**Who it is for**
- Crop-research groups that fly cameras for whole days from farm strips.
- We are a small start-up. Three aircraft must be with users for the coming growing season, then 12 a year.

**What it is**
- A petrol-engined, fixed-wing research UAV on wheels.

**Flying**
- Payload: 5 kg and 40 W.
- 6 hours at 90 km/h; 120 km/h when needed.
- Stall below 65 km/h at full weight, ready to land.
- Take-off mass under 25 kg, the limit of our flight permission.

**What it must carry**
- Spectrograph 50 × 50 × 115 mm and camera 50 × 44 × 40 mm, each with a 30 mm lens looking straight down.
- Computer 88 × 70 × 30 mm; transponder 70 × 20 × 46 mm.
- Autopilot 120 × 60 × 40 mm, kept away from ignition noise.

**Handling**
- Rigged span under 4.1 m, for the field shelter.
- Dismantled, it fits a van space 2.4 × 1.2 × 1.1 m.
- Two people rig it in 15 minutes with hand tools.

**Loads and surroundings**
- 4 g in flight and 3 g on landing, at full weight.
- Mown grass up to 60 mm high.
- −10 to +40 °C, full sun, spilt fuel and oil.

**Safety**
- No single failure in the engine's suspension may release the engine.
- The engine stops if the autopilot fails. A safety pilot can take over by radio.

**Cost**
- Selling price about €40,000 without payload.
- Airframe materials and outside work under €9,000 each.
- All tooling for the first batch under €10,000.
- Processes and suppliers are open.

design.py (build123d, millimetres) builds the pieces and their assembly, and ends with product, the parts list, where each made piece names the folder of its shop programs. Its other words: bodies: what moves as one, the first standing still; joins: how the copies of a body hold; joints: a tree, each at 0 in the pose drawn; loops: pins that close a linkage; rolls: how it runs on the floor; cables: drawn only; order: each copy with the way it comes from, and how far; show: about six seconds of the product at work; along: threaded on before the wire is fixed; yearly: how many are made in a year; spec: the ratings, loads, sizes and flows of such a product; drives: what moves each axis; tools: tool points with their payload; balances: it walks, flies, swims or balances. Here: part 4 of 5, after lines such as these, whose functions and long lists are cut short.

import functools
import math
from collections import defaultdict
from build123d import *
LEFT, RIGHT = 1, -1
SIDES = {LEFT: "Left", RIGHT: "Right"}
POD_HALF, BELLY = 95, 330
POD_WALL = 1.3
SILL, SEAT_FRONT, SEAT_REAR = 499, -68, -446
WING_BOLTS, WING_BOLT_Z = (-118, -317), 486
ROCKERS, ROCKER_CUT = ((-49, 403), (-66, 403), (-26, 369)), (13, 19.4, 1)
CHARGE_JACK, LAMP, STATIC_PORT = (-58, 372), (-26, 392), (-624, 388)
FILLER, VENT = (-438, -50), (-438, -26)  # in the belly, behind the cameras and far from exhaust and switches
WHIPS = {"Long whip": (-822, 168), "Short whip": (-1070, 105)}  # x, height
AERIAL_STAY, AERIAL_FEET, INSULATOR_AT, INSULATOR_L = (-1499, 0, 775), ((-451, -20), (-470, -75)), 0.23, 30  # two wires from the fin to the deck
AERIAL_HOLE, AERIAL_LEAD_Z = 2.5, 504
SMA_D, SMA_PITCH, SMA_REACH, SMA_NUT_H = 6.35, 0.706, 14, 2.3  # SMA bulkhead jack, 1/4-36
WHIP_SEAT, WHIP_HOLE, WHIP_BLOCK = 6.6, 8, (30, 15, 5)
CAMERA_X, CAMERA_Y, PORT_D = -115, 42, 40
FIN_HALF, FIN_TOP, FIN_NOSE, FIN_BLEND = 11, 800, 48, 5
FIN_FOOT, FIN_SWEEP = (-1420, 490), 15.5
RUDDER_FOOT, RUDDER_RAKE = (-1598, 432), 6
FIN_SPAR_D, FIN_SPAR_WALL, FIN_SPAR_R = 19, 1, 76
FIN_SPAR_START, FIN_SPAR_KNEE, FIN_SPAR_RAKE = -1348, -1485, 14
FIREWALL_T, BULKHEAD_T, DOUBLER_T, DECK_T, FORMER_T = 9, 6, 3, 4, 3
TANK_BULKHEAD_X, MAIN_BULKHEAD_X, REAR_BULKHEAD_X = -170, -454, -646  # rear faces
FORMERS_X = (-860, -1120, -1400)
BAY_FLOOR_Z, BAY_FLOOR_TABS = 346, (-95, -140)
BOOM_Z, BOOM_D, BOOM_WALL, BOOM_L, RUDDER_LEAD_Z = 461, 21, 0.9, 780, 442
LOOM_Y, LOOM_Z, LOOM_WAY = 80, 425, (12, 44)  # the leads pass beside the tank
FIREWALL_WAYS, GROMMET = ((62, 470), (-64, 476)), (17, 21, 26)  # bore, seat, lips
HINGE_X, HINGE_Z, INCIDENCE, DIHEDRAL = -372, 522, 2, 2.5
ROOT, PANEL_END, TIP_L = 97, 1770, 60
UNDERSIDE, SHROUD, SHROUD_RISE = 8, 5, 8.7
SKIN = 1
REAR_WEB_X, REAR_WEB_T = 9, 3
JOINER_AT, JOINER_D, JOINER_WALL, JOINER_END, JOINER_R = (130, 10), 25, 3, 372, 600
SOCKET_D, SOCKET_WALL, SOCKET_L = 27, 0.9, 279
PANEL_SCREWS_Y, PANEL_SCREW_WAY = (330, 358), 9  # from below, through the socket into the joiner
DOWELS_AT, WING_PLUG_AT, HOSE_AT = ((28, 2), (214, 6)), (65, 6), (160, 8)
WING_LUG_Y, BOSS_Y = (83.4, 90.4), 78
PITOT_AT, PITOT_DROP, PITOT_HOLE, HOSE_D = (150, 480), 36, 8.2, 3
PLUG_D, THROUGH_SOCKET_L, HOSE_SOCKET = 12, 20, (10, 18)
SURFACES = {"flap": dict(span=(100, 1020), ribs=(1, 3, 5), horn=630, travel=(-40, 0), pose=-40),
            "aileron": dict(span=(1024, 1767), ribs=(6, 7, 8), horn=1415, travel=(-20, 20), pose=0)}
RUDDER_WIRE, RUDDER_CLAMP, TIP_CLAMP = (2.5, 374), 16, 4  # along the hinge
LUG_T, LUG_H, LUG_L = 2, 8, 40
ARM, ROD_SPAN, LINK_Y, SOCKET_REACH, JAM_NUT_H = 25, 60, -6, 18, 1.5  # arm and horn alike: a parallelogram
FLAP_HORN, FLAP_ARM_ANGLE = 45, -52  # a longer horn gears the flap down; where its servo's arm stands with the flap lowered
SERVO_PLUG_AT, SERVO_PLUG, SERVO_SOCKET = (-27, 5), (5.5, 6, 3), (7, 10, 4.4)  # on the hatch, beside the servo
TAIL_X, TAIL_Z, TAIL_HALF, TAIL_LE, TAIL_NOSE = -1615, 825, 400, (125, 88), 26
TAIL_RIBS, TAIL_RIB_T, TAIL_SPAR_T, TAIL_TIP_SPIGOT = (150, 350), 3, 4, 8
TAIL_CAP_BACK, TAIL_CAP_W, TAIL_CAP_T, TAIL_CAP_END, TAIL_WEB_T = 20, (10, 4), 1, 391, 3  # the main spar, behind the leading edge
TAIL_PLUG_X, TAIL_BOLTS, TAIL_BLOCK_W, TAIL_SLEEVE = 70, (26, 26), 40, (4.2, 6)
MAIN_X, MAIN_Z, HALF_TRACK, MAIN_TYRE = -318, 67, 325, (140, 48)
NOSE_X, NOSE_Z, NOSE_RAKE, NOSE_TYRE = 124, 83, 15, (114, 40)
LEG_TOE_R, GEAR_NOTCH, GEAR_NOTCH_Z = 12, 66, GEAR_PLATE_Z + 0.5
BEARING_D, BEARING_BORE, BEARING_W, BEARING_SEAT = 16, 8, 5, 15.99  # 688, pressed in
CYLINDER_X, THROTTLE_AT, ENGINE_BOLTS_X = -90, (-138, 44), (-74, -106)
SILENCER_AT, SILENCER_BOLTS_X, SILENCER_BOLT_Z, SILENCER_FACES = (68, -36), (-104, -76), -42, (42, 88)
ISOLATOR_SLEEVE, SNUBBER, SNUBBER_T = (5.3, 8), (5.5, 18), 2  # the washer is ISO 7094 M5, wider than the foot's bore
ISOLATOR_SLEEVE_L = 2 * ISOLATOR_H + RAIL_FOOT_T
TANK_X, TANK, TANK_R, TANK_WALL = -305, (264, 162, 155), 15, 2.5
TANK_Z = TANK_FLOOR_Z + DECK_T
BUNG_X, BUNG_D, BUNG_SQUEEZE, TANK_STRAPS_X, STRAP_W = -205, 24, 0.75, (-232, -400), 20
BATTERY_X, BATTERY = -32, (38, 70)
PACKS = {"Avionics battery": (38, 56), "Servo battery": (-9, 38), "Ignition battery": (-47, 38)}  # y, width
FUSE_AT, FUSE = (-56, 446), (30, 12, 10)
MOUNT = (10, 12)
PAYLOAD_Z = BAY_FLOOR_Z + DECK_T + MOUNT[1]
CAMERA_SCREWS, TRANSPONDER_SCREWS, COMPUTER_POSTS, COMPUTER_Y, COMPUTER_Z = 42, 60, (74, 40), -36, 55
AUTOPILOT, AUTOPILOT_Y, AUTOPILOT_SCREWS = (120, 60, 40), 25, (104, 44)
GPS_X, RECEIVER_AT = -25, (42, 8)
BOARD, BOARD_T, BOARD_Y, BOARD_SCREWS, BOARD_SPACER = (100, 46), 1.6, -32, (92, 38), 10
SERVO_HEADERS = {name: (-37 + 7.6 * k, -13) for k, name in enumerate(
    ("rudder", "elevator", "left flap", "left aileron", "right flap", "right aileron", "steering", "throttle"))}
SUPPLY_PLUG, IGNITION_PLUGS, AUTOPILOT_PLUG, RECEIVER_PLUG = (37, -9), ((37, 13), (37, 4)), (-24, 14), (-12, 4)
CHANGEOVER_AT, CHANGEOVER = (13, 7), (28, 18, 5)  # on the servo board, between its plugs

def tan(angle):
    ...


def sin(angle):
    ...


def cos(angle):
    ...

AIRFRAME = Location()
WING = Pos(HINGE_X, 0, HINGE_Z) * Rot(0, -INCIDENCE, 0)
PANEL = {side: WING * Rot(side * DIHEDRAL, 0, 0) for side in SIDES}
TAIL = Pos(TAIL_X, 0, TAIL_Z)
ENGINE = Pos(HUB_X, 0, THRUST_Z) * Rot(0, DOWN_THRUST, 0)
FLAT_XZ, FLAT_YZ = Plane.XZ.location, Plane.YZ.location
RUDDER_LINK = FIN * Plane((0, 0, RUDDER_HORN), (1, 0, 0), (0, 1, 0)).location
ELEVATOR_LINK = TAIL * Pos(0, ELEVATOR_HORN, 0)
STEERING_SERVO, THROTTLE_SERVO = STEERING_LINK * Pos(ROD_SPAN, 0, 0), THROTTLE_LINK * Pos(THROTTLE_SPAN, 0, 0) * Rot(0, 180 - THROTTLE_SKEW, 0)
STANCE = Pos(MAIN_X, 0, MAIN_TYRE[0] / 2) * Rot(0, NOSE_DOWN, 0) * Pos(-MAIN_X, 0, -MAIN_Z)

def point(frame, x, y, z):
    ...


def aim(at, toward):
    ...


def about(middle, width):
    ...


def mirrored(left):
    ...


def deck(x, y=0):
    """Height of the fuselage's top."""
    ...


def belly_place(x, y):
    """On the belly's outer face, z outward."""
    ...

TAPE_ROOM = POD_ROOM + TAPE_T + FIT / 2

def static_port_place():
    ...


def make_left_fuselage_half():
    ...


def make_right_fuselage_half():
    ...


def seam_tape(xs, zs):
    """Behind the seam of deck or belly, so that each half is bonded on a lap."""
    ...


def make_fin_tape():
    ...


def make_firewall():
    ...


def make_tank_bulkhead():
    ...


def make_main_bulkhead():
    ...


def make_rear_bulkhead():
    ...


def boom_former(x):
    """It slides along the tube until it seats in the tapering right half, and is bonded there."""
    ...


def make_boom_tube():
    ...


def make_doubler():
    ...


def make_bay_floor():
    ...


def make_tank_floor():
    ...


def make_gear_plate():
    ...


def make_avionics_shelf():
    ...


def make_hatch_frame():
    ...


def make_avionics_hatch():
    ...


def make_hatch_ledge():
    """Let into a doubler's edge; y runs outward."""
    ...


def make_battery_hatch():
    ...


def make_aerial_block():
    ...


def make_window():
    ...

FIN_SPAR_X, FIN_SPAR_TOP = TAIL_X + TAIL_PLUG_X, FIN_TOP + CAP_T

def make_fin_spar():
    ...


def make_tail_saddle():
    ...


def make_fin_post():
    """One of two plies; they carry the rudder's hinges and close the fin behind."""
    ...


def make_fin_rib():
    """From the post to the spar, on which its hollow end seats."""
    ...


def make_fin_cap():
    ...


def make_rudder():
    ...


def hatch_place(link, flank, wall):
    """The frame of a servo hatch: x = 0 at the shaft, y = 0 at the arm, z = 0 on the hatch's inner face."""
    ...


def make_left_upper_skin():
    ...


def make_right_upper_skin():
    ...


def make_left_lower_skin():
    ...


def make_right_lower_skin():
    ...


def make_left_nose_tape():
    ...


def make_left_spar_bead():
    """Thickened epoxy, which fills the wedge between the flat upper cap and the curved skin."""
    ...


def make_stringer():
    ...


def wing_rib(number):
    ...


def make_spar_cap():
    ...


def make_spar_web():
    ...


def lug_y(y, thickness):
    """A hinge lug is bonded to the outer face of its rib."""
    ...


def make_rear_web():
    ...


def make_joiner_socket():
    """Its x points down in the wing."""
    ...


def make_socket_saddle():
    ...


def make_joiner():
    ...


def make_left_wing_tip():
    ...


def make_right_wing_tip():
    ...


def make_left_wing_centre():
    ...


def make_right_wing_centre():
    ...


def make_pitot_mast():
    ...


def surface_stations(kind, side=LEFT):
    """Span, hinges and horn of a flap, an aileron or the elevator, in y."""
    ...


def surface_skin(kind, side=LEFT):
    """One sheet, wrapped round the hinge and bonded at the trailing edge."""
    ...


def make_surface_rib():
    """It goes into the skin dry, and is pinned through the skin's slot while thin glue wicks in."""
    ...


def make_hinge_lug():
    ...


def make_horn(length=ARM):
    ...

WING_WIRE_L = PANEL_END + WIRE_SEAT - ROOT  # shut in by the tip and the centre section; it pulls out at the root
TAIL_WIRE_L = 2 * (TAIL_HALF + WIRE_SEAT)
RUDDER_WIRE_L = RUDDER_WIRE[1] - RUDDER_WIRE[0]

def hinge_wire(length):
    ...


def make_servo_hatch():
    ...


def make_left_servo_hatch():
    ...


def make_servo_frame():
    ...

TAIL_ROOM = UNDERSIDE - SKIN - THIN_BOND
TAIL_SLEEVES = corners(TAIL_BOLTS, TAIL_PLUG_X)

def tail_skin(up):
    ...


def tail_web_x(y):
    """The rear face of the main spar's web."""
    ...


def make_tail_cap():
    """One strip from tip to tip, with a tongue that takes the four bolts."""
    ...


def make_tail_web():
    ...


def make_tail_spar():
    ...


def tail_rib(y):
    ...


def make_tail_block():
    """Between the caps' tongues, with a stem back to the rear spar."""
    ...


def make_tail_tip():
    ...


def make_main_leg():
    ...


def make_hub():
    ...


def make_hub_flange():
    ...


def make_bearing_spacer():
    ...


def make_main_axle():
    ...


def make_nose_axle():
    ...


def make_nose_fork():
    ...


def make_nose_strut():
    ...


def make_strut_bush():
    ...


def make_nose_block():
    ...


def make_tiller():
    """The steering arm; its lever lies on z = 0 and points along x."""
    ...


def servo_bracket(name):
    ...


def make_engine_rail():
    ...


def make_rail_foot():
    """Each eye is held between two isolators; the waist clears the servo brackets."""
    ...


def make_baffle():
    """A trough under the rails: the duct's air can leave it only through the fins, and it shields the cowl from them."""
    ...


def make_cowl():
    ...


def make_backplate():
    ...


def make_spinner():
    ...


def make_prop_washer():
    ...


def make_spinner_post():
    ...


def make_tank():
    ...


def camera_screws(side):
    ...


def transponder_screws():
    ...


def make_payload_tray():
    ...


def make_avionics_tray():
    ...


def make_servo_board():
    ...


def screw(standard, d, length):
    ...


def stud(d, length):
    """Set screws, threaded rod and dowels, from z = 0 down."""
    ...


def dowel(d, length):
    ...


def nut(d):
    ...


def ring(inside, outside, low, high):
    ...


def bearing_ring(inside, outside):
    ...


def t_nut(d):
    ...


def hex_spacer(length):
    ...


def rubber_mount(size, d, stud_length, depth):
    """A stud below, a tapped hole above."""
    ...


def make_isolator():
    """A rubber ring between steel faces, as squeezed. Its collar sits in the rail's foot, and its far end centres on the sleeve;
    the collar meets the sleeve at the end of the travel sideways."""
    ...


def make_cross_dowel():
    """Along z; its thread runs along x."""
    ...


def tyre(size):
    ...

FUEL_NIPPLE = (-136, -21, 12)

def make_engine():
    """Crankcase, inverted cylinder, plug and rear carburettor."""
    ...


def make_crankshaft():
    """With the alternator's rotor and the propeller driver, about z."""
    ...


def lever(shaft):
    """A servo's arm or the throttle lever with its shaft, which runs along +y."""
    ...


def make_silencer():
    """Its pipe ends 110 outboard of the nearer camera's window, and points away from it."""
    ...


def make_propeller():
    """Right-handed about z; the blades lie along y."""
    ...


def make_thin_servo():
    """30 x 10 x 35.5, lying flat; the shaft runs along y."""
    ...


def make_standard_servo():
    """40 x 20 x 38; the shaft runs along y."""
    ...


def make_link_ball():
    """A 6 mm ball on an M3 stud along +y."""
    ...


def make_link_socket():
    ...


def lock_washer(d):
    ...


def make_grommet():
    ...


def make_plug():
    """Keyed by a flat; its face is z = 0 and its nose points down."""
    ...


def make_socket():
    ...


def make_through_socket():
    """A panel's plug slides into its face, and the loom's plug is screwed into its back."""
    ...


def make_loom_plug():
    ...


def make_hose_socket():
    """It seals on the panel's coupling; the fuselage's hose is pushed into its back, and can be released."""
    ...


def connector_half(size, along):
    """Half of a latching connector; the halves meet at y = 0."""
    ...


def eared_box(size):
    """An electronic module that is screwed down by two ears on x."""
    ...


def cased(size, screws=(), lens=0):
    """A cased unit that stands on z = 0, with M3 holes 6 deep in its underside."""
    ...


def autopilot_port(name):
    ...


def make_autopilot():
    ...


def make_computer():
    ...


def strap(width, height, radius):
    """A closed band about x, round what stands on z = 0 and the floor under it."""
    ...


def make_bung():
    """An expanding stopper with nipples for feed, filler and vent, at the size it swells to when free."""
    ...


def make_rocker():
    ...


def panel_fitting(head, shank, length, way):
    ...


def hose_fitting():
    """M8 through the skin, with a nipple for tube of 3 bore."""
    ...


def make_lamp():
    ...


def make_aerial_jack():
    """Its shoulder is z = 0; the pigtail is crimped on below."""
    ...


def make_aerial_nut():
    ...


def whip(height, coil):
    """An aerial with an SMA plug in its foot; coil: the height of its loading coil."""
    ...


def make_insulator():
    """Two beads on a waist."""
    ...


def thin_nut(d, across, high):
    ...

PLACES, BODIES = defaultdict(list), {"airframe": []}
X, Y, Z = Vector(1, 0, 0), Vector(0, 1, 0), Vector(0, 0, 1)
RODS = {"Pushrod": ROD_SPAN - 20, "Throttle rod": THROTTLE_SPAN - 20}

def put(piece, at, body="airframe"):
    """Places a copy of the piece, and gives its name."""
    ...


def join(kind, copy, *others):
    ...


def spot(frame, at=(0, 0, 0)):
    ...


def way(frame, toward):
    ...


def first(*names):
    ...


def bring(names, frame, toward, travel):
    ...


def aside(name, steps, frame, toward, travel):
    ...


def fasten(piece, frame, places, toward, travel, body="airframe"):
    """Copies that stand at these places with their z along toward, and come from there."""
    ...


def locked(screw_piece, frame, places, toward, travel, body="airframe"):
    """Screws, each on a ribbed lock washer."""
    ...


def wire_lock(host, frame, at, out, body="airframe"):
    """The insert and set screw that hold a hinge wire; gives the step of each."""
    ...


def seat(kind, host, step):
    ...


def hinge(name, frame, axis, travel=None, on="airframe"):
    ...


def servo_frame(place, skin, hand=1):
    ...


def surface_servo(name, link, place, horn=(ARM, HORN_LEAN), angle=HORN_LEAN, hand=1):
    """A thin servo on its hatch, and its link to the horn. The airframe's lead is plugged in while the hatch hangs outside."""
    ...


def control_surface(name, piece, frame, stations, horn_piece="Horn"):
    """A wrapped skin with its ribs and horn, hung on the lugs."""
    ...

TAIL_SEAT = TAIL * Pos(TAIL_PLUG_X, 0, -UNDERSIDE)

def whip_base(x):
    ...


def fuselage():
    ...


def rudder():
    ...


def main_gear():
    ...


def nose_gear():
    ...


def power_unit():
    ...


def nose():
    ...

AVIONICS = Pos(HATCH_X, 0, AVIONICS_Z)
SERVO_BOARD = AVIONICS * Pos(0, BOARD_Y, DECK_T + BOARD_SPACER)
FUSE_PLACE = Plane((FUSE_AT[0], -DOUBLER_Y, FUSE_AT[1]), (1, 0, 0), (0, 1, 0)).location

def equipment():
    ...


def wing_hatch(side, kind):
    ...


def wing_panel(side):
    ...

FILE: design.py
def wing():
    """The centre section is plugged to the loom and bolted down first; the panels come on and off from outside."""
    joiner = put("Joiner", WING * Pos(JOINER_AT[0], 0, JOINER_AT[1] / cos(DIHEDRAL)))
    centre, halves, panels = [first(joiner)], [], []
    for side, word in SIDES.items():
        half, frame, out = put(f"{word} wing centre", AIRFRAME), PANEL[side], side * Y
        at = lambda place, y: [(place[0], side * y, place[1])]
        fittings = [first(half), seat("press", half, fasten("Insert M5", AIRFRAME, [(x, side * WING_LUG_Y[0], WING_BOLT_Z) for x in WING_BOLTS], -out, 10)),
                    seat("glue", half, fasten("Through socket", frame, at(WING_PLUG_AT, ROOT), out, 24)), fasten("Loom plug", frame, at(WING_PLUG_AT, ROOT - THROUGH_SOCKET_L), -out, 10)]
        if side == LEFT:
            fittings.append(seat("glue", half, fasten("Hose socket", frame, at(HOSE_AT, ROOT), out, 22)))
        centre += aside(f"{word} centre", fittings, frame, out, JOINER_END + 10)
        halves.append(half)
        panels += [*wing_panel(side), *locked("Screw M4x8", frame, [(JOINER_AT[0], side * y, JOINER_AT[1] - SOCKET_D / 2) for y in PANEL_SCREWS_Y], -Z, 14)]
    join("glue", joiner, *halves)
    join("glue", *halves)
    return [*aside("wing centre", centre, AIRFRAME, Z, 60),
            *[step for side in SIDES for step in locked("Screw M5x12", AIRFRAME, [(x, side * POD_HALF, WING_BOLT_Z) for x in WING_BOLTS], side * Y, 16)], *panels]


def tailplane():
    lower, upper, centre = put("Lower tail skin", TAIL), put("Upper tail skin", TAIL), put("Tail block", TAIL)
    spar, wire = put("Tail spar", TAIL * Pos(REAR_WEB_X, 0, 0) * FLAT_YZ), put("Elevator wire", TAIL * aim((0, -TAIL_WIRE_L / 2, 0), Y))
    caps = [put("Tail spar cap", TAIL * Pos(0, 0, z)) for z in (-TAIL_ROOM, TAIL_ROOM - TAIL_CAP_T)]
    ribs, lugs, webs = [], [], []
    for side in SIDES:
        root, end = (Vector(tail_web_x(y) + TAIL_WEB_T / 2, side * y) for y in (0, TAIL_CAP_END))
        webs.append(put("Tail spar web", TAIL * Plane(root, end - root, (end - root).cross(Z)).location * Pos(0, 0, -TAIL_WEB_T / 2)))
        join("glue", webs[-1], *caps, centre)
        for k, y in enumerate(TAIL_RIBS):
            ribs.append(put(f"Tail rib {k + 1}", TAIL * Pos(0, side * (y + TAIL_RIB_T / 2) + TAIL_RIB_T / 2, 0) * FLAT_XZ))
            lugs.append(put("Hinge lug", TAIL * Pos(0, side * lug_y(y, TAIL_RIB_T) + LUG_T / 2, 0) * FLAT_XZ))
            join("glue", ribs[-1], lugs[-1], spar, webs[-1])
    ends = {side: TAIL * Pos(0, side * TAIL_HALF, 0) * Rot(90 - 90 * side, 0, 0) for side in SIDES}
    tips = {side: put("Tail tip", ends[side]) for side in SIDES}
    locks = {side: wire_lock(tips[side], ends[side], (0, TIP_CLAMP, 0), -Z) for side in SIDES}
    for skin, cap in zip((lower, upper), caps):
        join("glue", skin, spar, cap, centre, *ribs, *tips.values())
        join("glue", cap, centre)
    join("glue", centre, spar)
    join("glue", lower, upper)
    hinge("elevator", ELEVATOR_LINK, Y, (-20, 20))
    place = hatch_place(ELEVATOR_LINK, UNDERSIDE, SKIN)
    bolts = lambda z: [(x, y, z) for x, y in TAIL_SLEEVES]
    steps = [first(lower), servo_frame(place, lower), bring(caps[0], TAIL, Z, 16), bring(webs, TAIL, Z, 16),
             *aside("tail skeleton", [first(spar), bring(ribs, TAIL, X, 10), bring(lugs, TAIL, -X, 36)], TAIL, Z, 16), bring(centre, TAIL, Z, 16),
             seat("glue", centre, bring(put("Plug", TAIL_SEAT), TAIL, -Z, 10)), bring(caps[1], TAIL, Z, 12), bring(upper, TAIL, Z, 12),
             seat("glue", centre, fasten("Tail sleeve", TAIL, bolts(-UNDERSIDE), Z, 20)),
             *aside("elevator", control_surface("elevator", "Elevator skin", TAIL, surface_stations("elevator")), TAIL, -X, 20),
             *[step for side, tip in tips.items() for step in aside(f"{SIDES[side]} tail tip", [first(tip), locks[side][0]], TAIL, side * Y, 12)],
             bring(wire, TAIL, Y, TAIL_WIRE_L + 25), *[set_screw for _, set_screw in locks.values()],
             *surface_servo("elevator", ELEVATOR_LINK, place)]
    return [*aside("tailplane", steps, TAIL, Z, 40), fasten("Washer M4", TAIL, bolts(UNDERSIDE), Z, 8), *locked("Screw M4x25", TAIL, bolts(UNDERSIDE + 0.8), Z, 28)]


AERIAL_RUN = Vector(*AERIAL_FEET[0], deck(*AERIAL_FEET[0])) - Vector(AERIAL_STAY)
INSULATOR = aim(Vector(AERIAL_STAY) + INSULATOR_AT * AERIAL_RUN, AERIAL_RUN)
ORDER = [*fuselage(), *rudder(), *main_gear(), *nose_gear(), *power_unit(), *equipment(), *nose(), *wing(), *tailplane(),
         {"put": [put("Aerial insulator", INSULATOR)], "in_place": "tied"}]


# ---------------------------------------------------------------- leads and tubes

CABLES = []
RED, BLACK, ORANGE = "#b02020 plastic", "black plastic", "#c8641e plastic"
LEAD, COAX = (1.2, RED, BLACK, ORANGE), (2.5, BLACK)  # diameter, and a colour for each core
POWER, HEAVY = (1.6, RED, BLACK), (2.4, RED, BLACK)  # AWG 20 and AWG 16
HOSE, FUEL = (HOSE_D, "white plastic"), (5, "#d8c020 plastic")
NIPPLES = [Vector(BUNG_X + 7 * cos(a), 7 * sin(a), TANK_Z + TANK[2] + 8) for a in (0, 240, 120)]  # on the bung: feed, filler, vent


def cable(kind, *points):
    """The cores of a lead, laid side by side along these points."""
    (d, *colours), points, across = kind, [Vector(p) for p in points], Vector(1, 2, 3)
    cores = [{"d": d, "finish": colour, "through": []} for colour in colours]
    radius = d / 2 / sin(180 / len(cores)) if len(cores) > 1 else 0
    for k, p in enumerate(points):
        toward = sum((v.normalized() for v in (p - points[max(k - 1, 0)], points[min(k + 1, len(points) - 1)] - p) if v.length), Vector()).normalized()
        across = (across - toward * across.dot(toward)).normalized()
        for n, core in enumerate(cores):
            turn = 360 * n / len(cores)
            core["through"].append(["airframe", spot(AIRFRAME, p + (across * cos(turn) + toward.cross(across) * sin(turn)) * radius), way(AIRFRAME, toward)])
    CABLES.extend(cores)


def terminal(rocker, switched):
    """The pack comes to a rocker's upper tab; its lower tab is the switched one."""
    return Vector(rocker[0], 15 - POD_HALF, rocker[1] + (-3 if switched else 3))


def switched_lead(kind, rocker, before, after):
    """The red core is broken by the rocker; the black one passes it by."""
    d, red, black = kind
    cable((d, red), *before, terminal(rocker, False))
    cable((d, red), terminal(rocker, True), *after)
    cable((d, black), *[Vector(p) + Vector(-0.5, 0.7, 0.7) * d for p in before[:-1]], (rocker[0], 21 - POD_HALF, rocker[1]), *[Vector(p) + Vector(-0.5, 0, 0.9) * d for p in after[1:]])


def within(frame, *points):
    return [point(frame, *p) for p in points]


def loom(side, row):
    """Aft beside the tank, through both bulkheads."""
    z = LOOM_Z - 18 + 5 * row
    return [(x, side * y, z) for x, y in ((-150, 83), (-175, 85), (-215, 86), (-400, 86), (-430, 84), (-451, 81))]


def to_board(side, row, plug):
    """From the main bulkhead over the tray, and down into a plug of the servo board."""
    x, y, z = point(SERVO_BOARD, *plug, BOARD_T + 9)
    z0 = LOOM_Z - 18 + 5 * row
    rise = [(-468, side * 80, z0 + 3), (-484, side * 78, (z0 + 470) / 2)]
    if side == LEFT:
        return [*rise, (-482, 66, 472), (-473, 40, 480), (-474, -5, 481), (x + 16, y + 3, z + 19), (x + 2, y, z + 10), (x, y, z)]
    return [*rise, (-494, -73, 474), (x + 10, y - 10, z + 21), (x + 1, y - 1, z + 11), (x, y, z)]


def to_autopilot(port):
    """Up beside the autopilot, and over into a port on its top."""
    x, y, z = point(AVIONICS * Pos(0, AUTOPILOT_Y, DECK_T), *autopilot_port(port))
    return [(x + 10, 74, 456), (x + 4, 62, 482), (x + 1, y + 14, z + 13), (x, y + 3, z + 11), (x, y, z)]


def from_loom(row):
    return (-470, 80, LOOM_Z - 15 + 5 * row)


def slack(side, step):
    """A loop over the tank, which lets the centre section be lifted to undo the loom's plugs."""
    return [(x, side * y, z + step / 2) for x, y, z in ((-312, 40, 528), (-328, 20, 524), (-345, 12, 522), (-361, 24, 521), (-366, 62, 519))]


def hatch_leads(place, hand=1):
    """Lays a servo's own lead to its socket, and gives the start of the airframe's: a loop that lets the hatch out."""
    x, y = SERVO_PLUG_AT
    on_hatch = lambda *points: within(place, *[(px, hand * py, pz) for px, py, pz in points])
    cable(LEAD, *on_hatch((-12, 39.5, 6), (-15, 46, 7), (-23, 46, 8.6), (x, 36, 9.5), (x, 23, 10), (x, y + SERVO_SOCKET[1] + 1, 7), (x, y + SERVO_SOCKET[1] - 2, SERVO_SOCKET[2])))
    return on_hatch((x, y - SERVO_PLUG[1], 2.4), (x + 1, -5, 5.5), (x + 5, -20, 6.5), (-8, -29, 6.5), (10, -20, 7), (17, 0, 8), (18, 30, 8.5))


def wire_wings():
    for side, word in SIDES.items():
        panel = lambda *points: within(PANEL[side], *[(x, side * y, z) for x, y, z in points])
        cable(LEAD, *hatch_leads(wing_hatch(side, "flap"), -side), *panel((72, 561, 4), (68, 373, 4), (66, 233, 4), (63, ROOT + 7, 6)))
        cable(LEAD, *hatch_leads(wing_hatch(side, "aileron"), -side), *panel((74, 1341, 4), (74, 1131, 6), (76, 941, 7), (78, 761, 9), (80, 630, 11), (80, 561, 9), (76, 373, 7), (74, 233, 7), (67, ROOT + 7, 6)))
        for row, kind in enumerate(SURFACES, 6):
            step, back = 3 * (row - 6), ROOT - THROUGH_SOCKET_L - 14
            cable(LEAD, *panel((63.5 + step, back, 6), (63 + step, back - 8, 6)), *slack(side, step), (-380 - step, side * 85, 508),
                  (-392 - step, side * 86, 480), (-412, side * 86, LOOM_Z - 12 + 5 * row), *loom(side, row)[-2:], *to_board(side, row, SERVO_HEADERS[f"{word.lower()} {kind}"]))


def wire_tail():
    """The elevator's lead runs inside the fin's spar and the boom tube, the rudder's under them."""
    cable(LEAD, *hatch_leads(hatch_place(ELEVATOR_LINK, UNDERSIDE, SKIN)), *within(TAIL, (74, -45, 2), (TAIL_PLUG_X, -20, 2), (TAIL_PLUG_X, -6, 2), (TAIL_PLUG_X, 0, -1)))
    rise = lambda z: (FIN_SPAR_KNEE - (z - BOOM_Z) * tan(FIN_SPAR_RAKE), 0, z)
    bend = [(FIN_SPAR_KNEE + FIN_SPAR_R * (tan(45 - FIN_SPAR_RAKE / 2) - sin(a)), 0, BOOM_Z + FIN_SPAR_R * (1 - cos(a))) for a in (75, 50, 25, 0)]
    tails = {"elevator": [point(TAIL_SEAT, 0, 0, -11), (FIN_SPAR_X, 0, 730), rise(670), *bend, (-1380, 0, BOOM_Z), (-660, 0, BOOM_Z), (-638, 0, BOOM_Z), (-622, -4, 465), (-606, -26, 477)],
             "rudder": [*hatch_leads(hatch_place(RUDDER_LINK, FIN_HALF, POD_WALL)), (-1524, 0, 480), (-1490, 0, 450), *[(x, 0, RUDDER_LEAD_Z) for x in (-1430, -1390, -1130, -1100)],
                        (-860, 0, 425), (-740, -26, 440), (-660, -38, 456), (-635, -38, 461), (-608, -40, 476)]}
    for name, start in tails.items():
        x, y, z = point(SERVO_BOARD, *SERVO_HEADERS[name], BOARD_T + 9)
        cable(LEAD, *start, (x - 11, y + 3, z + 18), (x - 1, y, z + 9), (x, y, z))


def wire_nose():
    """The forward servos, and the engine's own leads."""
    wall_y, wall_z = FIREWALL_WAYS[0]
    bay = lambda k: [(18, wall_y + 4 * k, wall_z - 2 + 3 * abs(k)), (-12, wall_y + 4 * k, wall_z - 2 + 3 * abs(k)), (-60, 78, 458 + 4 * k), (-110, 82, 424 + 5 * k)]
    cable(LEAD, *within(STEERING_SERVO, (10, 36, -10), (22, 30, -10), (25, 5, -8), (20, -16, -5)), *bay(1), *loom(LEFT, 2), *to_board(LEFT, 2, SERVO_HEADERS["steering"]))
    cable(LEAD, *within(THROTTLE_SERVO, (10, 30, -10), (17, 24, -10), (21, 4, -8), (22, -14, -2)), (34, -14, 457), (34, 24, 460), (32, 52, 464), *bay(0), *loom(LEFT, 1), *to_board(LEFT, 1, SERVO_HEADERS["throttle"]))
    cable(LEAD, (18, 20, 480), (32, 26, 480), (38, 44, 476), *bay(-1), *loom(LEFT, 0), from_loom(0), *to_autopilot("speed"))
    cable(POWER, point(ENGINE, -42, -26, 20), point(ENGINE, -62, -36, 24), (120, -60, 402), (70, -66, 380), (40, -68, 374), (16, -68, 374))  # alternator
    cable(COAX, point(ENGINE, -50, 0, 20), point(ENGINE, -54, 0, 40), (150, -4, 462), (80, -2, 484), (18, 0, 484))  # Hall sensor
    cable((5, "steel"), (18, -8, 470), (50, -10, 470), (72, 8, 446), (74, 21, 400), (76, 22, 350), (80, 32, 316), point(ENGINE, CYLINDER_X - 48, 28, -92))  # shielded plug lead


def wire_supplies():
    top, (wall_y, wall_z) = BAY_FLOOR_Z + DECK_T + BATTERY[1], FIREWALL_WAYS[1]
    servo, avionics, ignition = ROCKERS
    through_wall = lambda y, z: [(x, wall_y + y, wall_z + z) for x in (-14, 10)]
    switched_lead(HEAVY, servo, [(-40, -24, top), (-42, -27, top + 12), (-50, -56, top + 20), (-49, -76, top + 4)],
                  [(-53, -79, 388), (-75, -79, 382), (-115, -83, 398), *loom(RIGHT, 0), *to_board(RIGHT, 0, SUPPLY_PLUG)])
    switched_lead(HEAVY, avionics, [(-46, 14, top), (-48, 11, top + 14), (-60, -40, top + 28), (-66, -76, top + 8)],
                  [(-70, -81, 391), (-90, -83, 392), (-120, -84, 406), *loom(RIGHT, 1), (-468, -80, 416), (-482, -77, 442), (-480, -62, 466), (-470, -30, 470), (-471, 2, 466), (-485.6, 14, 464)])
    switched_lead(POWER, ignition, [(-18, -32, top), (-18, -35, top + 12), (-17, -56, top + 22), (-16, -74, top + 2), (-17, -75, 386)],
                  [(-33, -77, 358), (-60, -76, 357), (-95, -84, 380), (-125, -86, 412), *loom(RIGHT, 2), *to_board(RIGHT, 2, IGNITION_PLUGS[0])])
    cable(POWER, *to_board(RIGHT, 4, IGNITION_PLUGS[1])[::-1], *loom(RIGHT, 4)[::-1], (-120, -84, 440), (-80, -80, 466), (-40, -72, 472), *through_wall(4.5, -3), (32, -48, 478), (32, -28, 480), (18, -20, 480))
    lamp = Vector(LAMP[0], 12 - POD_HALF, LAMP[1])
    cable((1.2, RED), terminal(ignition, True) + Y, (-28, -73, 367), (-32, -72, 380), lamp + Vector(-2, 7, -2), lamp - X)
    cable((1.2, BLACK), lamp + X, lamp + Vector(1, 9, 5), (-23, -71, top), (-22, -66, top + 6), (-21, -62, top))
    # The payload hangs on the switched tab, behind its own fuse
    computer, fuse = PAYLOAD_Z + DECK_T + COMPUTER_Z + 30, lambda end: point(FUSE_PLACE, end * FUSE[0] / 2, 0, FUSE[2] / 2)
    cable((1.6, RED), terminal(avionics, True), (-60, -75, 397), (-57, -78, 412), (-40, -84, 428), fuse(1) + Vector(7, 0, -5), fuse(1))
    cable((1.6, RED), fuse(-1), fuse(-1) + Vector(-8, 2, 3), (-86, -74, 470), (-93, -61, computer + 12), (-96, -56, computer))
    cable((1.6, BLACK), (-48, 22, top), (-50, 20, top + 16), (-58, 0, 458), (-78, -40, computer + 14), (-92, -51, computer + 11), (-96, -53, computer))
    # The regulator's input from the socket, and its three outputs
    regulator = lambda k: [(22, wall_y - 4 - 3 * k, wall_z - 8), (18, -83 - k, 452), (8 + 3 * k, -85, 420), (18 + 2 * k, -84, 400), (22, -80, 394 - 3 * k), (16, -76, 394 - 3 * k)]
    cable(POWER, (CHARGE_JACK[0], 13 - POD_HALF, CHARGE_JACK[1]), (-55, -73, 374), (-41, -71, 388), (-36, -75, 420), (-30, -72, 460), *through_wall(-5.5, -1), *regulator(3))
    for k, (y, _) in enumerate(PACKS.values()):
        cable(POWER, (-16, y + 15, top), (-16, y + 13, top + 11), (-20 - 3 * k, y - 2, 450 - 2 * k), (-26 - 2 * k, -56, 466), *through_wall(1 - 2.5 * k, -5 + 2 * (k == 1)), *regulator(k))


def wire_radios():
    """Payload, aerials, and the autopilot's short leads."""
    computer = PAYLOAD_Z + DECK_T + COMPUTER_Z + 30
    cable(LEAD, (CAMERA_X, CAMERA_Y - 25, 474), (CAMERA_X, 2, 473), (CAMERA_X, -12, computer + 12), (CAMERA_X, -14, computer))
    cable(LEAD, (CAMERA_X + 25, -36, 394), (-72, -36, 398), (-64, -36, 420), (-70, -36, 438), (CAMERA_X + 32, -36, 441))
    cable(LEAD, (CAMERA_X + 35, 5, 400), (-66, 5, 405), (-62, -2, 425), (-70, -12, 439), (CAMERA_X + 32, -14, 441))
    cable(LEAD, (-140, -10, computer), (-143, -6, computer + 14), (-151, 20, 468), (-150, 58, 460), (-141, 77, 440), (-152, 84, LOOM_Z - 2), *loom(LEFT, 3)[1:], from_loom(3), *to_autopilot("payload"))
    long_jack, short_jack = (point(whip_base(x), 0, 0, -TAPE_ROOM - WHIP_BLOCK[2] - 6) for x, _ in WHIPS.values())
    cable(COAX, long_jack, long_jack + Vector(4, 2, -8), (long_jack.X + 30, 14, 476), (-700, 40, 464), (-643, 42, BOOM_Z), (-607, 42, BOOM_Z))
    cable(COAX, short_jack, short_jack + Vector(4, 3, -6), short_jack + Vector(24, 6, -7), (-1000, 2, 481), (-860, 0, BOOM_Z + 25), (-820, -10, 481), (-700, -40, 464), (-643, -48, BOOM_Z), (-600, -72, 452),
          (-480, -81, LOOM_Z), *loom(RIGHT, 3)[:0:-1], (-152, -84, LOOM_Z - 1), (-136, -80, 434), (-128, COMPUTER_Y - 33, 440))
    plug = point(SERVO_BOARD, *AUTOPILOT_PLUG, BOARD_T + 7)
    cable((*LEAD, "white plastic"), plug, plug + Vector(0, 2, 10), (plug.X, AUTOPILOT_Y - AUTOPILOT[1] / 2, plug.Z + 16))  # servo rail, earth, commands, and the relay's contact
    cable(COAX, (-552, AUTOPILOT_Y, 485), (-532, AUTOPILOT_Y, 489), (-518, AUTOPILOT_Y, 487), (-512, AUTOPILOT_Y, 480))  # GPS
    receiver, plug = point(AVIONICS, *RECEIVER_AT, DECK_T + AUTOPILOT[2] + 5), point(SERVO_BOARD, *RECEIVER_PLUG, BOARD_T + 7)
    cable(LEAD, receiver - X * 15, receiver + Vector(-26, -4, 2), plug + Vector(6, 8, 26), plug + Vector(0, 1, 12), plug)
    # The wire aerials: a stay from the fin to the insulator, and from there two wires through the deck to the receiver
    stay_end, wire_end = (point(INSULATOR, 0, 0, end) for end in about(0, INSULATOR_L))
    cable((1, "steel"), AERIAL_STAY, stay_end)
    (x, y), (far_x, far_y) = AERIAL_FEET
    below = [[(x - 5, y, AERIAL_LEAD_Z), (x - 18, y, AERIAL_LEAD_Z), (x - 34, y + 8, 494), receiver + Vector(8, -10, 0)],
             [(far_x - 2, far_y, 494), (far_x - 8, far_y + 10, 488), (-492, -24, 487), receiver + Vector(2, -10, 0)]]
    for (x, y), inside in zip(AERIAL_FEET, below):
        foot = Vector(x, y, deck(x, y))
        along = (foot - wire_end).normalized()
        cable((1, "steel"), wire_end, *[foot + Z - along * back for back in (20, 5)], foot, foot - Z * 4, *inside)


def plumb():
    # Air data
    cable(HOSE, *within(PANEL[LEFT], (*PITOT_AT, 4 - UNDERSIDE - PITOT_DROP), (*PITOT_AT, -16), (*PITOT_AT, -3), (151, 476, 6), (156, 456, 9), (163, 373, 7), (162, 233, 7), (HOSE_AT[0], ROOT + 6, HOSE_AT[1])))
    cable(HOSE, *within(PANEL[LEFT], *[(HOSE_AT[0], ROOT - HOSE_SOCKET[1] + y, HOSE_AT[1]) for y in (6, -2)]),
          (-214, 62, 532), (-228, 54, 519), (-256, 62, 517), (-276, 79, 512), (-288, 86, 488), (-305, 86, 448), (-340, 86, LOOM_Z + 3), *loom(LEFT, 4)[3:], from_loom(4), *to_autopilot("pitot"))
    cable(HOSE, point(static_port_place(), 0, 0, -9), (-622, -55, 388), (-620, 0, 391), (-616, 52, 397), (-606, 73, 418), (-570, 75, 432), (-540, 75, 440), *to_autopilot("static"))
    # Fuel: the feed goes forward; filler and vent go back over the tank, and down behind it to the belly
    feed, fill, vent = NIPPLES
    wall_y, wall_z = FIREWALL_WAYS[1]
    cable(FUEL, feed, feed + Vector(5, 0, 13), (feed.X + 30, -6, 539), (-125, -40, 506), (-80, -70, 484), (-40, -72, 481), (-14, wall_y, wall_z + 4), (14, wall_y, wall_z + 4),
          (48, -46, 474), (66, -28, 446), (72, -25, 420), *within(ENGINE, (-148, -27, 13), FUEL_NIPPLE))
    behind, above = TANK_X - TANK[0] / 2 - 5.5, TANK_Z + TANK[2] + 4.5
    for nipple, (x, y), rise in ((fill, FILLER, 16), (vent, VENT, 22)):
        cable(FUEL, nipple, nipple + Vector(0, -3, rise * 0.7), (nipple.X - 2, (nipple.Y + y) / 2, nipple.Z + rise), (-216, y, above + 10), (-236, y, above), (-270, y, above), (-410, y, above),
              (behind + 14, y, above - 2), (behind + 2, y, above - 14), (behind, y, 470), (behind, y, 380), *within(belly_place(x, y), (0, 0, -24), (0, 0, -15)))
    # Inside the tank: the clunk, and the vent's tube to the highest corner
    inside = Vector(BUNG_X, 0, TANK_Z + TANK[2] - 10)
    cable(FUEL, inside, (BUNG_X - 8, 0, 460), (-290, 0, 385), (-415, 0, TANK_Z + TANK_WALL + 4))
    cable((4, "brass"), inside + Vector(-3.5, 6, 0), inside + Vector(-10, 6, -12), inside + Vector(-30, 6, -14), inside + Vector(-210, 6, 3))


for lay in (wire_wings, wire_tail, wire_nose, wire_supplies, wire_radios, plumb):
    lay()


def copies(name, piece):
    return [STANCE * at * piece for at in PLACES[name]]


if __name__ == "__main__":
    assembly = Compound(children=[
        *copies("Left fuselage half", make_left_fuselage_half()),  # Left fuselage half
        *copies("Right fuselage half", make_right_fuselage_half()),  # Right fuselage half
        *copies("Firewall", make_firewall()),  # Firewall
        *copies("Tank bulkhead", make_tank_bulkhead()),  # Tank bulkhead
        *copies("Main bulkhead", make_main_bulkhead()),  # Main bulkhead
        *copies("Rear bulkhead", make_rear_bulkhead()),  # Rear bulkhead
        *copies("Boom former 1", boom_former(FORMERS_X[0])),  # Boom former 1
        *copies("Boom former 2", boom_former(FORMERS_X[1])),  # Boom former 2
        *copies("Boom former 3", boom_former(FORMERS_X[2])),  # Boom former 3
        *copies("Doubler", make_doubler()),  # Doubler
        *copies("Bay floor", make_bay_floor()),  # Bay floor
        *copies("Tank floor", make_tank_floor()),  # Tank floor
        *copies("Gear plate", make_gear_plate()),  # Gear plate
        *copies("Avionics shelf", make_avionics_shelf()),  # Avionics shelf
        *copies("Hatch frame", make_hatch_frame()),  # Hatch frame
        *copies("Hatch ledge", make_hatch_ledge()),  # Hatch ledge
        *copies("Fin post", make_fin_post()),  # Fin post
        *copies("Fin rib", make_fin_rib()),  # Fin rib
        *copies("Boom tube", make_boom_tube()),  # Boom tube
        *copies("Fin spar", make_fin_spar()),  # Fin spar
        *copies("Tail saddle", make_tail_saddle()),  # Tail saddle
        *copies("Window", make_window()),  # Window
        *copies("Avionics hatch", make_avionics_hatch()),  # Avionics hatch
        *copies("Battery hatch", make_battery_hatch()),  # Battery hatch
        *copies("Aerial block", make_aerial_block()),  # Aerial block
        *copies("Fin cap", make_fin_cap()),  # Fin cap
        *copies("Rudder", make_rudder()),  # Rudder
        *copies("Rudder wire", hinge_wire(RUDDER_WIRE_L)),  # Rudder wire
        *copies("Wing wire", hinge_wire(WING_WIRE_L)),  # Wing wire
        *copies("Elevator wire", hinge_wire(TAIL_WIRE_L)),  # Elevator wire
        *copies("Left upper skin", make_left_upper_skin()),  # Left upper skin
        *copies("Left lower skin", make_left_lower_skin()),  # Left lower skin
        *copies("Right upper skin", make_right_upper_skin()),  # Right upper skin
        *copies("Right lower skin", make_right_lower_skin()),  # Right lower skin
        *copies("Wing rib 1", wing_rib(0)),  # Wing rib 1
        *copies("Wing rib 2", wing_rib(1)),  # Wing rib 2
        *copies("Wing rib 3", wing_rib(2)),  # Wing rib 3
        *copies("Wing rib 4", wing_rib(3)),  # Wing rib 4
        *copies("Wing rib 5", wing_rib(4)),  # Wing rib 5
        *copies("Wing rib 6", wing_rib(5)),  # Wing rib 6
        *copies("Wing rib 7", wing_rib(6)),  # Wing rib 7
        *copies("Wing rib 8", wing_rib(7)),  # Wing rib 8
        *copies("Wing rib 9", wing_rib(8)),  # Wing rib 9
        *copies("Spar web", make_spar_web()),  # Spar web
        *copies("Rear web", make_rear_web()),  # Rear web
        *copies("Stringer", make_stringer()),  # Stringer
        *copies("Spar cap", make_spar_cap()),  # Spar cap
        *copies("Joiner socket", make_joiner_socket()),  # Joiner socket
        *copies("Joiner", make_joiner()),  # Joiner
        *copies("Left wing centre", make_left_wing_centre()),  # Left wing centre
        *copies("Left wing tip", make_left_wing_tip()),  # Left wing tip
        *copies("Right wing centre", make_right_wing_centre()),  # Right wing centre
        *copies("Right wing tip", make_right_wing_tip()),  # Right wing tip
        *copies("Pitot mast", make_pitot_mast()),  # Pitot mast
        *copies("Left flap skin", surface_skin("flap", LEFT)),  # Left flap skin
        *copies("Left aileron skin", surface_skin("aileron", LEFT)),  # Left aileron skin
        *copies("Right flap skin", surface_skin("flap", RIGHT)),  # Right flap skin
        *copies("Right aileron skin", surface_skin("aileron", RIGHT)),  # Right aileron skin
        *copies("Elevator skin", surface_skin("elevator")),  # Elevator skin
        *copies("Surface rib", make_surface_rib()),  # Surface rib
        *copies("Hinge lug", make_hinge_lug()),  # Hinge lug
        *copies("Horn", make_horn()),  # Horn
        *copies("Flap horn", make_horn(FLAP_HORN)),  # Flap horn
        *copies("Servo hatch", make_servo_hatch()),  # Servo hatch
        *copies("Left servo hatch", make_left_servo_hatch()),  # Left servo hatch
        *copies("Servo frame", make_servo_frame()),  # Servo frame
        *copies("Upper tail skin", tail_skin(1)),  # Upper tail skin
        *copies("Lower tail skin", tail_skin(-1)),  # Lower tail skin
        *copies("Tail spar", make_tail_spar()),  # Tail spar
        *copies("Tail spar cap", make_tail_cap()),  # Tail spar cap

        *copies("Tail spar web", make_tail_web()),  # Tail spar web
        *copies("Tail rib 1", tail_rib(TAIL_RIBS[0])),  # Tail rib 1
        *copies("Tail rib 2", tail_rib(TAIL_RIBS[1])),  # Tail rib 2
        *copies("Tail block", make_tail_block()),  # Tail block
        *copies("Tail tip", make_tail_tip()),  # Tail tip
        *copies("Main leg", make_main_leg()),  # Main leg
        *copies("Main axle", make_main_axle()),  # Main axle
        *copies("Nose axle", make_nose_axle()),  # Nose axle
        *copies("Hub", make_hub()),  # Hub
        *copies("Hub flange", make_hub_flange()),  # Hub flange
        *copies("Bearing spacer", make_bearing_spacer()),  # Bearing spacer
        *copies("Nose fork", make_nose_fork()),  # Nose fork
        *copies("Nose strut", make_nose_strut()),  # Nose strut
        *copies("Strut bush", make_strut_bush()),  # Strut bush
        *copies("Nose block", make_nose_block()),  # Nose block
        *copies("Tiller", make_tiller()),  # Tiller
        *copies("Steering bracket", servo_bracket("steering")),  # Steering bracket
        *copies("Throttle bracket", servo_bracket("throttle")),  # Throttle bracket
        *copies("Engine rail", make_engine_rail()),  # Engine rail
        *copies("Rail foot", make_rail_foot()),  # Rail foot
        *copies("Baffle", make_baffle()),  # Baffle
        *copies("Cowl", make_cowl()),  # Cowl
        *copies("Backplate", make_backplate()),  # Backplate
        *copies("Prop washer", make_prop_washer()),  # Prop washer
        *copies("Spinner post", make_spinner_post()),  # Spinner post
        *copies("Spinner", make_spinner()),  # Spinner
        *copies("Tank", make_tank()),  # Tank
        *copies("Payload tray", make_payload_tray()),  # Payload tray
        *copies("Avionics tray", make_avionics_tray()),  # Avionics tray
        *copies("Servo board", make_servo_board()),  # Servo board
        *copies("Socket saddle", make_socket_saddle()),  # Socket saddle
        *copies("Engine", make_engine()),  # Engine
        *copies("Crankshaft", make_crankshaft()),  # Crankshaft
        *copies("Throttle lever", lever(20)),  # Throttle lever
        *copies("Silencer", make_silencer()),  # Silencer
        *copies("Propeller", make_propeller()),  # Propeller
        *copies("Ignition module", eared_box((58, 34, 18))),  # Ignition module
        *copies("Regulator", eared_box((58, 30, 16))),  # Regulator
        *copies("Isolator", make_isolator()),  # Isolator
        *copies("Isolator sleeve", ring(*ISOLATOR_SLEEVE, 0, ISOLATOR_SLEEVE_L)),  # Isolator sleeve
        *copies("Snubbing washer", ring(*SNUBBER, 0, SNUBBER_T)),  # Snubbing washer
        *copies("Tray mount", rubber_mount(MOUNT, 3, 9, 5)),  # Tray mount
        *copies("Wing servo", make_thin_servo()),  # Wing servo
        *copies("Wing servo arm", lever(12)),  # Wing servo arm
        *copies("Servo socket", connector_half(SERVO_SOCKET, 1)),  # Servo socket
        *copies("Servo plug", connector_half(SERVO_PLUG, -1)),  # Servo plug
        *copies("Standard servo", make_standard_servo()),  # Standard servo
        *copies("Standard servo arm", lever(12)),  # Standard servo arm
        *copies("Link ball", make_link_ball()),  # Link ball
        *copies("Link socket", make_link_socket()),  # Link socket
        *copies("Pushrod", stud(3, RODS["Pushrod"])),  # Pushrod
        *copies("Throttle rod", stud(3, RODS["Throttle rod"])),  # Throttle rod
        *copies("Main tyre", tyre(MAIN_TYRE)),  # Main tyre
        *copies("Nose tyre", tyre(NOSE_TYRE)),  # Nose tyre
        *copies("Bearing outer ring", bearing_ring(11, BEARING_D)),  # Bearing outer ring
        *copies("Bearing inner ring", bearing_ring(BEARING_BORE, 10.6)),  # Bearing inner ring
        *copies("Avionics battery", cased((BATTERY[0], PACKS["Avionics battery"][1], BATTERY[1]))),  # Avionics battery
        *copies("Servo battery", cased((BATTERY[0], PACKS["Servo battery"][1], BATTERY[1]))),  # Servo battery
        *copies("Ignition battery", cased((BATTERY[0], PACKS["Ignition battery"][1], BATTERY[1]))),  # Ignition battery
        *copies("Battery strap", strap(*BATTERY, 0)),  # Battery strap
        *copies("Tank strap", strap(TANK[1], TANK[2], TANK_R)),  # Tank strap
        *copies("Deck tape", seam_tape((FIN_FOOT[0] + 10, REAR_BULKHEAD_X - 1), (BOOM_Z, SILL + 20))),  # Deck tape
        *copies("Belly tape", seam_tape((RUDDER_FOOT[0] + 24, MAIN_X - GEAR_NOTCH / 2 - 1), (BELLY, BOOM_Z))),  # Belly tape
        *copies("Bay tape", seam_tape((MAIN_X + GEAR_NOTCH / 2 + 1, -FIREWALL_T - 1), (BELLY, BOOM_Z))),  # Bay tape
        *copies("Fin tape", make_fin_tape()),  # Fin tape
        *copies("Left nose tape", make_left_nose_tape()),  # Left nose tape
        *copies("Right nose tape", mirrored(make_left_nose_tape())),  # Right nose tape
        *copies("Left spar bead", make_left_spar_bead()),  # Left spar bead
        *copies("Right spar bead", mirrored(make_left_spar_bead())),  # Right spar bead
        *copies("Bung", make_bung()),  # Bung
        *copies("Fuel filler", hose_fitting()),  # Fuel filler
        *copies("Tank vent", hose_fitting()),  # Tank vent
        *copies("Rocker switch", make_rocker()),  # Rocker switch
        *copies("Charge socket", panel_fitting(10, 8, 13, 5.6)),  # Charge socket
        *copies("Ignition lamp", make_lamp()),  # Ignition lamp
        *copies("Payload fuse", cased(FUSE)),  # Payload fuse
        *copies("Grommet", make_grommet()),  # Grommet
        *copies("Hose coupling", ring(HOSE_D, 5.9, 0, 15)),  # Hose coupling
        *copies("Hose socket", make_hose_socket()),  # Hose socket
        *copies("Receiver", cased((30, 20, 10))),  # Receiver
        *copies("Changeover module", cased(CHANGEOVER)),  # Changeover module
        *copies("Lock washer M3", lock_washer(3)),  # Lock washer M3
        *copies("Lock washer M4", lock_washer(4)),  # Lock washer M4
        *copies("Lock washer M5", lock_washer(5)),  # Lock washer M5
        *copies("Lock washer M6", lock_washer(6)),  # Lock washer M6
        *copies("Set screw M3", stud(3, 6)),  # Set screw M3
        *copies("Jam nut", thin_nut(3, 5.5, JAM_NUT_H)),  # Jam nut
        *copies("Panel nut", thin_nut(8, 13, 4)),  # Panel nut
        *copies("Static port", panel_fitting(10, 4, 9, 1)),  # Static port
        *copies("Pitot tube", ring(2, 4, 0, 130)),  # Pitot tube
        *copies("Long whip", whip(WHIPS["Long whip"][1], 79)),  # Long whip
        *copies("Short whip", whip(WHIPS["Short whip"][1], 0)),  # Short whip
        *copies("Aerial jack", make_aerial_jack()),  # Aerial jack
        *copies("Aerial nut", make_aerial_nut()),  # Aerial nut
        *copies("Aerial insulator", make_insulator()),  # Aerial insulator
        *copies("GPS aerial", cased((40, 40, 10))),  # GPS aerial
        *copies("Autopilot", make_autopilot()),  # Autopilot
        *copies("Camera", cased((50, 44, 40), camera_screws(0), 20)),  # Camera
        *copies("Spectrograph", cased((50, 50, 115), camera_screws(0), 20)),  # Spectrograph
        *copies("Transponder", cased((70, 20, 46), transponder_screws())),  # Transponder
        *copies("Computer", make_computer()),  # Computer
        *copies("Plug", make_plug()),  # Plug
        *copies("Socket", make_socket()),  # Socket
        *copies("Through socket", make_through_socket()),  # Through socket
        *copies("Loom plug", make_loom_plug()),  # Loom plug
        *copies("Computer post", hex_spacer(COMPUTER_Z)),  # Computer post
        *copies("Board spacer", hex_spacer(BOARD_SPACER)),  # Board spacer
        *copies("Tail sleeve", ring(*TAIL_SLEEVE, 0, 2 * UNDERSIDE)),  # Tail sleeve
        *copies("Cross dowel", make_cross_dowel()),  # Cross dowel
        *copies("T-nut M3", t_nut(3)),  # T-nut M3
        *copies("T-nut M4", t_nut(4)),  # T-nut M4
        *copies("T-nut M5", t_nut(5)),  # T-nut M5
        *copies("T-nut M6", t_nut(6)),  # T-nut M6
        *copies("Insert M3", ring(3, 4, -5, 0)),  # Insert M3
        *copies("Insert M5", ring(5, 6, -7, 0)),  # Insert M5
        *copies("Dowel", dowel(6, 20)),  # Dowel
        *copies("Washer M4", ring(4.3, 9, 0, 0.8)),  # Washer M4
        *copies("Washer M5", ring(5.3, 10, 0, 1)),  # Washer M5
        *copies("Nut M3", nut(3)),  # Nut M3
        *copies("Nut M8", nut(8)),  # Nut M8
        *copies("Nut M10", nut(10)),  # Nut M10
        *copies("Set screw M4", stud(4, 6)),  # Set screw M4
        *copies("Set screw M5", stud(5, 8)),  # Set screw M5
        *copies("Servo screw", screw("TAPPING", 2.2, 6.5)),  # Servo screw
        *copies("Bracket screw", screw("TAPPING", 2.9, 9.5)),  # Bracket screw
        *copies("Cowl screw", screw("ISO7380", 3, 16)),  # Cowl screw
        *copies("Screw M3x6", screw("ISO7380", 3, 6)),  # Screw M3x6
        *copies("Screw M3x8", screw("ISO7380", 3, 8)),  # Screw M3x8
        *copies("Screw M3x10", screw("ISO4762", 3, 10)),  # Screw M3x10
        *copies("Screw M4x8", screw("ISO7380", 4, 8)),  # Screw M4x8
        *copies("Screw M4x12", screw("ISO4762", 4, 12)),  # Screw M4x12
        *copies("Screw M4x16", screw("ISO4762", 4, 16)),  # Screw M4x16
        *copies("Screw M4x25", screw("ISO7380", 4, 25)),  # Screw M4x25
        *copies("Screw M5x10", screw("ISO7380", 5, 10)),  # Screw M5x10
        *copies("Screw M5x12", screw("ISO7380", 5, 12)),  # Screw M5x12
        *copies("Screw M5x16", screw("ISO4762", 5, 16)),  # Screw M5x16
        *copies("Screw M5x25", screw("ISO4762", 5, 25)),  # Screw M5x25
        *copies("Screw M5x35", screw("ISO4762", 5, 35)),  # Screw M5x35
        *copies("Screw M5x55", screw("ISO4762", 5, 55)),  # Screw M5x55
        *copies("Screw M6x20", screw("ISO7380", 6, 20)),  # Screw M6x20
    ])


PITCHES = {3: 0.5, 4: 0.7, 5: 0.8, 6: 1, SMA_D: SMA_PITCH, 8: 1, 10: 1.5}  # M8 fine, on the panel fittings


def made(folder, material, finish):
    return {"folder": folder, "material": material, "finish": finish}


def bought(name, finish=None, grams=None, threads=None, material=None):
    given = {"bought": name, "finish": finish, "grams": grams, "threads": threads, "material": material}
    return {key: value for key, value in given.items() if value}


def thread(d, start, end, male=False):
    return {"male": male, "d": d, "pitch": PITCHES[d], "from": list(start), "to": list(end)}


def underside(screws):
    return [thread(3, (x, y, 0), (x, y, 6)) for x, y in screws]


ENGINE_NAME = "single-cylinder two-stroke petrol engine 40 cm3, 3 kW at 7500 rpm, with carburettor, Hall sensor and 100 W alternator"
WING_SERVO_NAME = "digital wing servo 30 x 10 x 35.5, 7.4 V 1.2 A, 1.05 N m, with 25 mm arm"
STANDARD_SERVO_NAME = "digital standard servo 40 x 20 x 38, 7.4 V 1.4 A, 1.3 N m, with 25 mm arm"
TAPE_NAME = "glass-fibre seam tape 0.3 thick, in epoxy, cut to length"
SERVO_PLUG_NAME = "keyed, latching 3-pole plug and socket, 3 A"
PANEL_THREAD = thread(8, (0, 0, 0), (0, 0, -9), True)
LEVER_EYE = thread(3, (0, -1, -ARM), (0, 3, -ARM))

product = {
    "name": "Fixed-wing research UAV",
    "yearly": 12,
    "pieces": {
        "Left fuselage half": made("left_fuselage_half", "ABS", "white paint"),
        "Right fuselage half": made("right_fuselage_half", "ABS", "white paint"),
        "Firewall": made("firewall", "plywood", "plywood"),
        "Tank bulkhead": made("tank_bulkhead", "plywood", "plywood"),
        "Main bulkhead": made("main_bulkhead", "plywood", "plywood"),
        "Rear bulkhead": made("rear_bulkhead", "plywood", "plywood"),
        "Boom former 1": made("boom_former_1", "plywood", "plywood"),
        "Boom former 2": made("boom_former_2", "plywood", "plywood"),
        "Boom former 3": made("boom_former_3", "plywood", "plywood"),
        "Doubler": made("doubler", "plywood", "plywood"),
        "Bay floor": made("bay_floor", "plywood", "plywood"),
        "Tank floor": made("tank_floor", "plywood", "plywood"),
        "Gear plate": made("gear_plate", "plywood", "plywood"),
        "Avionics shelf": made("avionics_shelf", "plywood", "plywood"),
        "Hatch frame": made("hatch_frame", "plywood", "plywood"),
        "Hatch ledge": made("hatch_ledge", "plywood", "plywood"),
        "Fin post": made("fin_post", "plywood", "plywood"),
        "Fin rib": made("fin_rib", "plywood", "plywood"),
        "Boom tube": made("boom_tube", "aluminium 6061-T6", "aluminium"),
        "Fin spar": made("fin_spar", "aluminium 6061-T6", "aluminium"),
        "Tail saddle": made("tail_saddle", "aluminium 6061-T6", "aluminium"),
        "Window": made("window", "acrylic", "clear"),
        "Avionics hatch": made("avionics_hatch", "PA12", "white paint"),
        "Battery hatch": made("battery_hatch", "PA12", "white paint"),
        "Aerial block": made("aerial_block", "PA12", "#e8e6df plastic"),
        "Fin cap": made("fin_cap", "PA12", "white paint"),
        "Rudder": made("rudder", "PA12", "white paint"),
        "Rudder wire": made("rudder_wire", "stainless steel 304", "stainless steel"),
        "Wing wire": made("wing_wire", "stainless steel 304", "stainless steel"),
        "Elevator wire": made("elevator_wire", "stainless steel 304", "stainless steel"),
        "Left upper skin": made("left_upper_skin", "ABS", "white paint"),
        "Left lower skin": made("left_lower_skin", "ABS", "white paint"),
        "Right upper skin": made("right_upper_skin", "ABS", "white paint"),
        "Right lower skin": made("right_lower_skin", "ABS", "white paint"),
        "Wing rib 1": made("wing_rib_1", "plywood", "plywood"),
        "Wing rib 2": made("wing_rib_2", "plywood", "plywood"),
        "Wing rib 3": made("wing_rib_3", "plywood", "plywood"),
        "Wing rib 4": made("wing_rib_4", "plywood", "plywood"),
        "Wing rib 5": made("wing_rib_5", "plywood", "plywood"),
        "Wing rib 6": made("wing_rib_6", "plywood", "plywood"),
        "Wing rib 7": made("wing_rib_7", "plywood", "plywood"),
        "Wing rib 8": made("wing_rib_8", "plywood", "plywood"),
        "Wing rib 9": made("wing_rib_9", "plywood", "plywood"),
        "Spar web": made("spar_web", "plywood", "plywood"),
        "Rear web": made("rear_web", "plywood", "plywood"),
        "Stringer": made("stringer", "plywood", "plywood"),
        "Spar cap": made("spar_cap", "aluminium 7075-T6", "aluminium"),
        "Joiner socket": made("joiner_socket", "aluminium 6061-T6", "aluminium"),
        "Joiner": made("joiner", "aluminium 7075-T6", "aluminium"),
        "Left wing centre": made("left_wing_centre", "PA12", "white paint"),
        "Left wing tip": made("left_wing_tip", "PA12", "white paint"),
        "Right wing centre": made("right_wing_centre", "PA12", "white paint"),
        "Right wing tip": made("right_wing_tip", "PA12", "white paint"),
        "Pitot mast": made("pitot_mast", "PA12", "black paint"),
        "Left flap skin": made("left_flap_skin", "ABS", "white paint"),
        "Left aileron skin": made("left_aileron_skin", "ABS", "white paint"),
        "Right flap skin": made("right_flap_skin", "ABS", "white paint"),
        "Right aileron skin": made("right_aileron_skin", "ABS", "white paint"),
        "Elevator skin": made("elevator_skin", "ABS", "white paint"),
        "Surface rib": made("surface_rib", "PA12", "#e8e6df plastic"),
        "Hinge lug": made("hinge_lug", "aluminium 6061-T6", "aluminium"),
        "Horn": made("horn", "aluminium 6061-T6", "black"),
        "Flap horn": made("flap_horn", "aluminium 6061-T6", "black"),
        "Servo hatch": made("servo_hatch", "PA12", "#e8e6df plastic"),
        "Left servo hatch": made("left_servo_hatch", "PA12", "#e8e6df plastic"),
        "Servo frame": made("servo_frame", "PA12", "#e8e6df plastic"),
        "Upper tail skin": made("upper_tail_skin", "ABS", "white paint"),
        "Lower tail skin": made("lower_tail_skin", "ABS", "white paint"),
        "Tail spar": made("tail_spar", "plywood", "plywood"),
        "Tail spar cap": made("tail_spar_cap", "aluminium 7075-T6", "aluminium"),
        "Tail spar web": made("tail_spar_web", "plywood", "plywood"),
        "Tail rib 1": made("tail_rib_1", "plywood", "plywood"),
        "Tail rib 2": made("tail_rib_2", "plywood", "plywood"),
        "Tail block": made("tail_block", "PA12", "#e8e6df plastic"),
        "Tail tip": made("tail_tip", "PA12", "white paint"),
        "Main leg": made("main_leg", "aluminium 7075-T6", "black paint"),
        "Main axle": made("main_axle", "stainless steel 303", "stainless steel"),
        "Nose axle": made("nose_axle", "stainless steel 303", "stainless steel"),
        "Hub": made("hub", "aluminium 6061-T6", "aluminium"),
        "Hub flange": made("hub_flange", "aluminium 6061-T6", "aluminium"),
        "Bearing spacer": made("bearing_spacer", "aluminium 6061-T6", "aluminium"),
        "Nose fork": made("nose_fork", "spring steel", "steel"),
        "Nose strut": made("nose_strut", "aluminium 7075-T6", "black"),
        "Strut bush": made("strut_bush", "acetal (POM)", "white plastic"),
        "Nose block": made("nose_block", "PA12", "#e8e6df plastic"),
        "Tiller": made("tiller", "aluminium 6061-T6", "aluminium"),
        "Steering bracket": made("steering_bracket", "aluminium 5052-H32", "aluminium"),
        "Throttle bracket": made("throttle_bracket", "aluminium 5052-H32", "aluminium"),
        "Engine rail": made("engine_rail", "aluminium 6061-T6", "aluminium"),
        "Rail foot": made("rail_foot", "aluminium 6061-T6", "aluminium"),
        "Baffle": made("baffle", "aluminium 5052-H32", "aluminium"),
        "Cowl": made("cowl", "PA12", "white paint"),
        "Backplate": made("backplate", "aluminium 6061-T6", "aluminium"),
        "Prop washer": made("prop_washer", "aluminium 6061-T6", "aluminium"),
        "Spinner post": made("spinner_post", "aluminium 7075-T6", "aluminium"),
        "Spinner": made("spinner", "PA12", "white paint"),
        "Tank": made("tank", "HDPE", "#ecebe2 plastic"),
        "Payload tray": made("payload_tray", "plywood", "plywood"),
        "Avionics tray": made("avionics_tray", "plywood", "plywood"),
        "Servo board": made("servo_board", "FR4", "green"),
        "Socket saddle": made("socket_saddle", "PA12", "#e8e6df plastic"),
        "Engine": bought(ENGINE_NAME, "aluminium", 1450, [thread(5, (x, SILENCER_FACES[0], SILENCER_BOLT_Z), (x, SILENCER_FACES[0] - 12, SILENCER_BOLT_Z)) for x in SILENCER_BOLTS_X]),
        "Crankshaft": bought(ENGINE_NAME, "steel", 550, [thread(10, (0, 0, 58), (0, 0, 28), True)]),
        "Throttle lever": bought(ENGINE_NAME, "steel", 8, [LEVER_EYE]),
        "Silencer": bought("can silencer for a 40 cm3 two-stroke", "aluminium", 150),
        "Propeller": bought("propeller 20 x 14 in, carbon, 10 bore", "dark grey plastic", 150),
        "Ignition module": bought("CDI ignition module 7.4 V 0.6 A, shielded", "aluminium", 120),
        "Regulator": bought("alternator rectifier and charger 100 W, with three fused outputs (12.6 V 5 A, 8.4 V 3 A, 8.4 V 1 A) and a diode-blocked 24 V ground input", "black plastic", 90),
        "Isolator": bought("rubber ring mount 20 x 8 with steel faces and 12 collar, NR 45 Shore A", "black rubber", 4),
        "Isolator sleeve": bought("steel spacer sleeve 5.3 x 8 x 20", "zinc steel", 4.4),
        "Snubbing washer": bought("large steel washer 5.5 x 18 x 2, ISO 7094", "zinc steel", 3.6),
        "Tray mount": bought("rubber bobbin mount 10 x 12, M3 stud and hole", "black rubber", 3, [thread(3, (0, 0, 0), (0, 0, -9), True), thread(3, (0, 0, 12), (0, 0, 7))]),
        "Wing servo": bought(WING_SERVO_NAME, "#303338 plastic", 26),
        "Wing servo arm": bought(WING_SERVO_NAME, "aluminium", 4, [LEVER_EYE]),
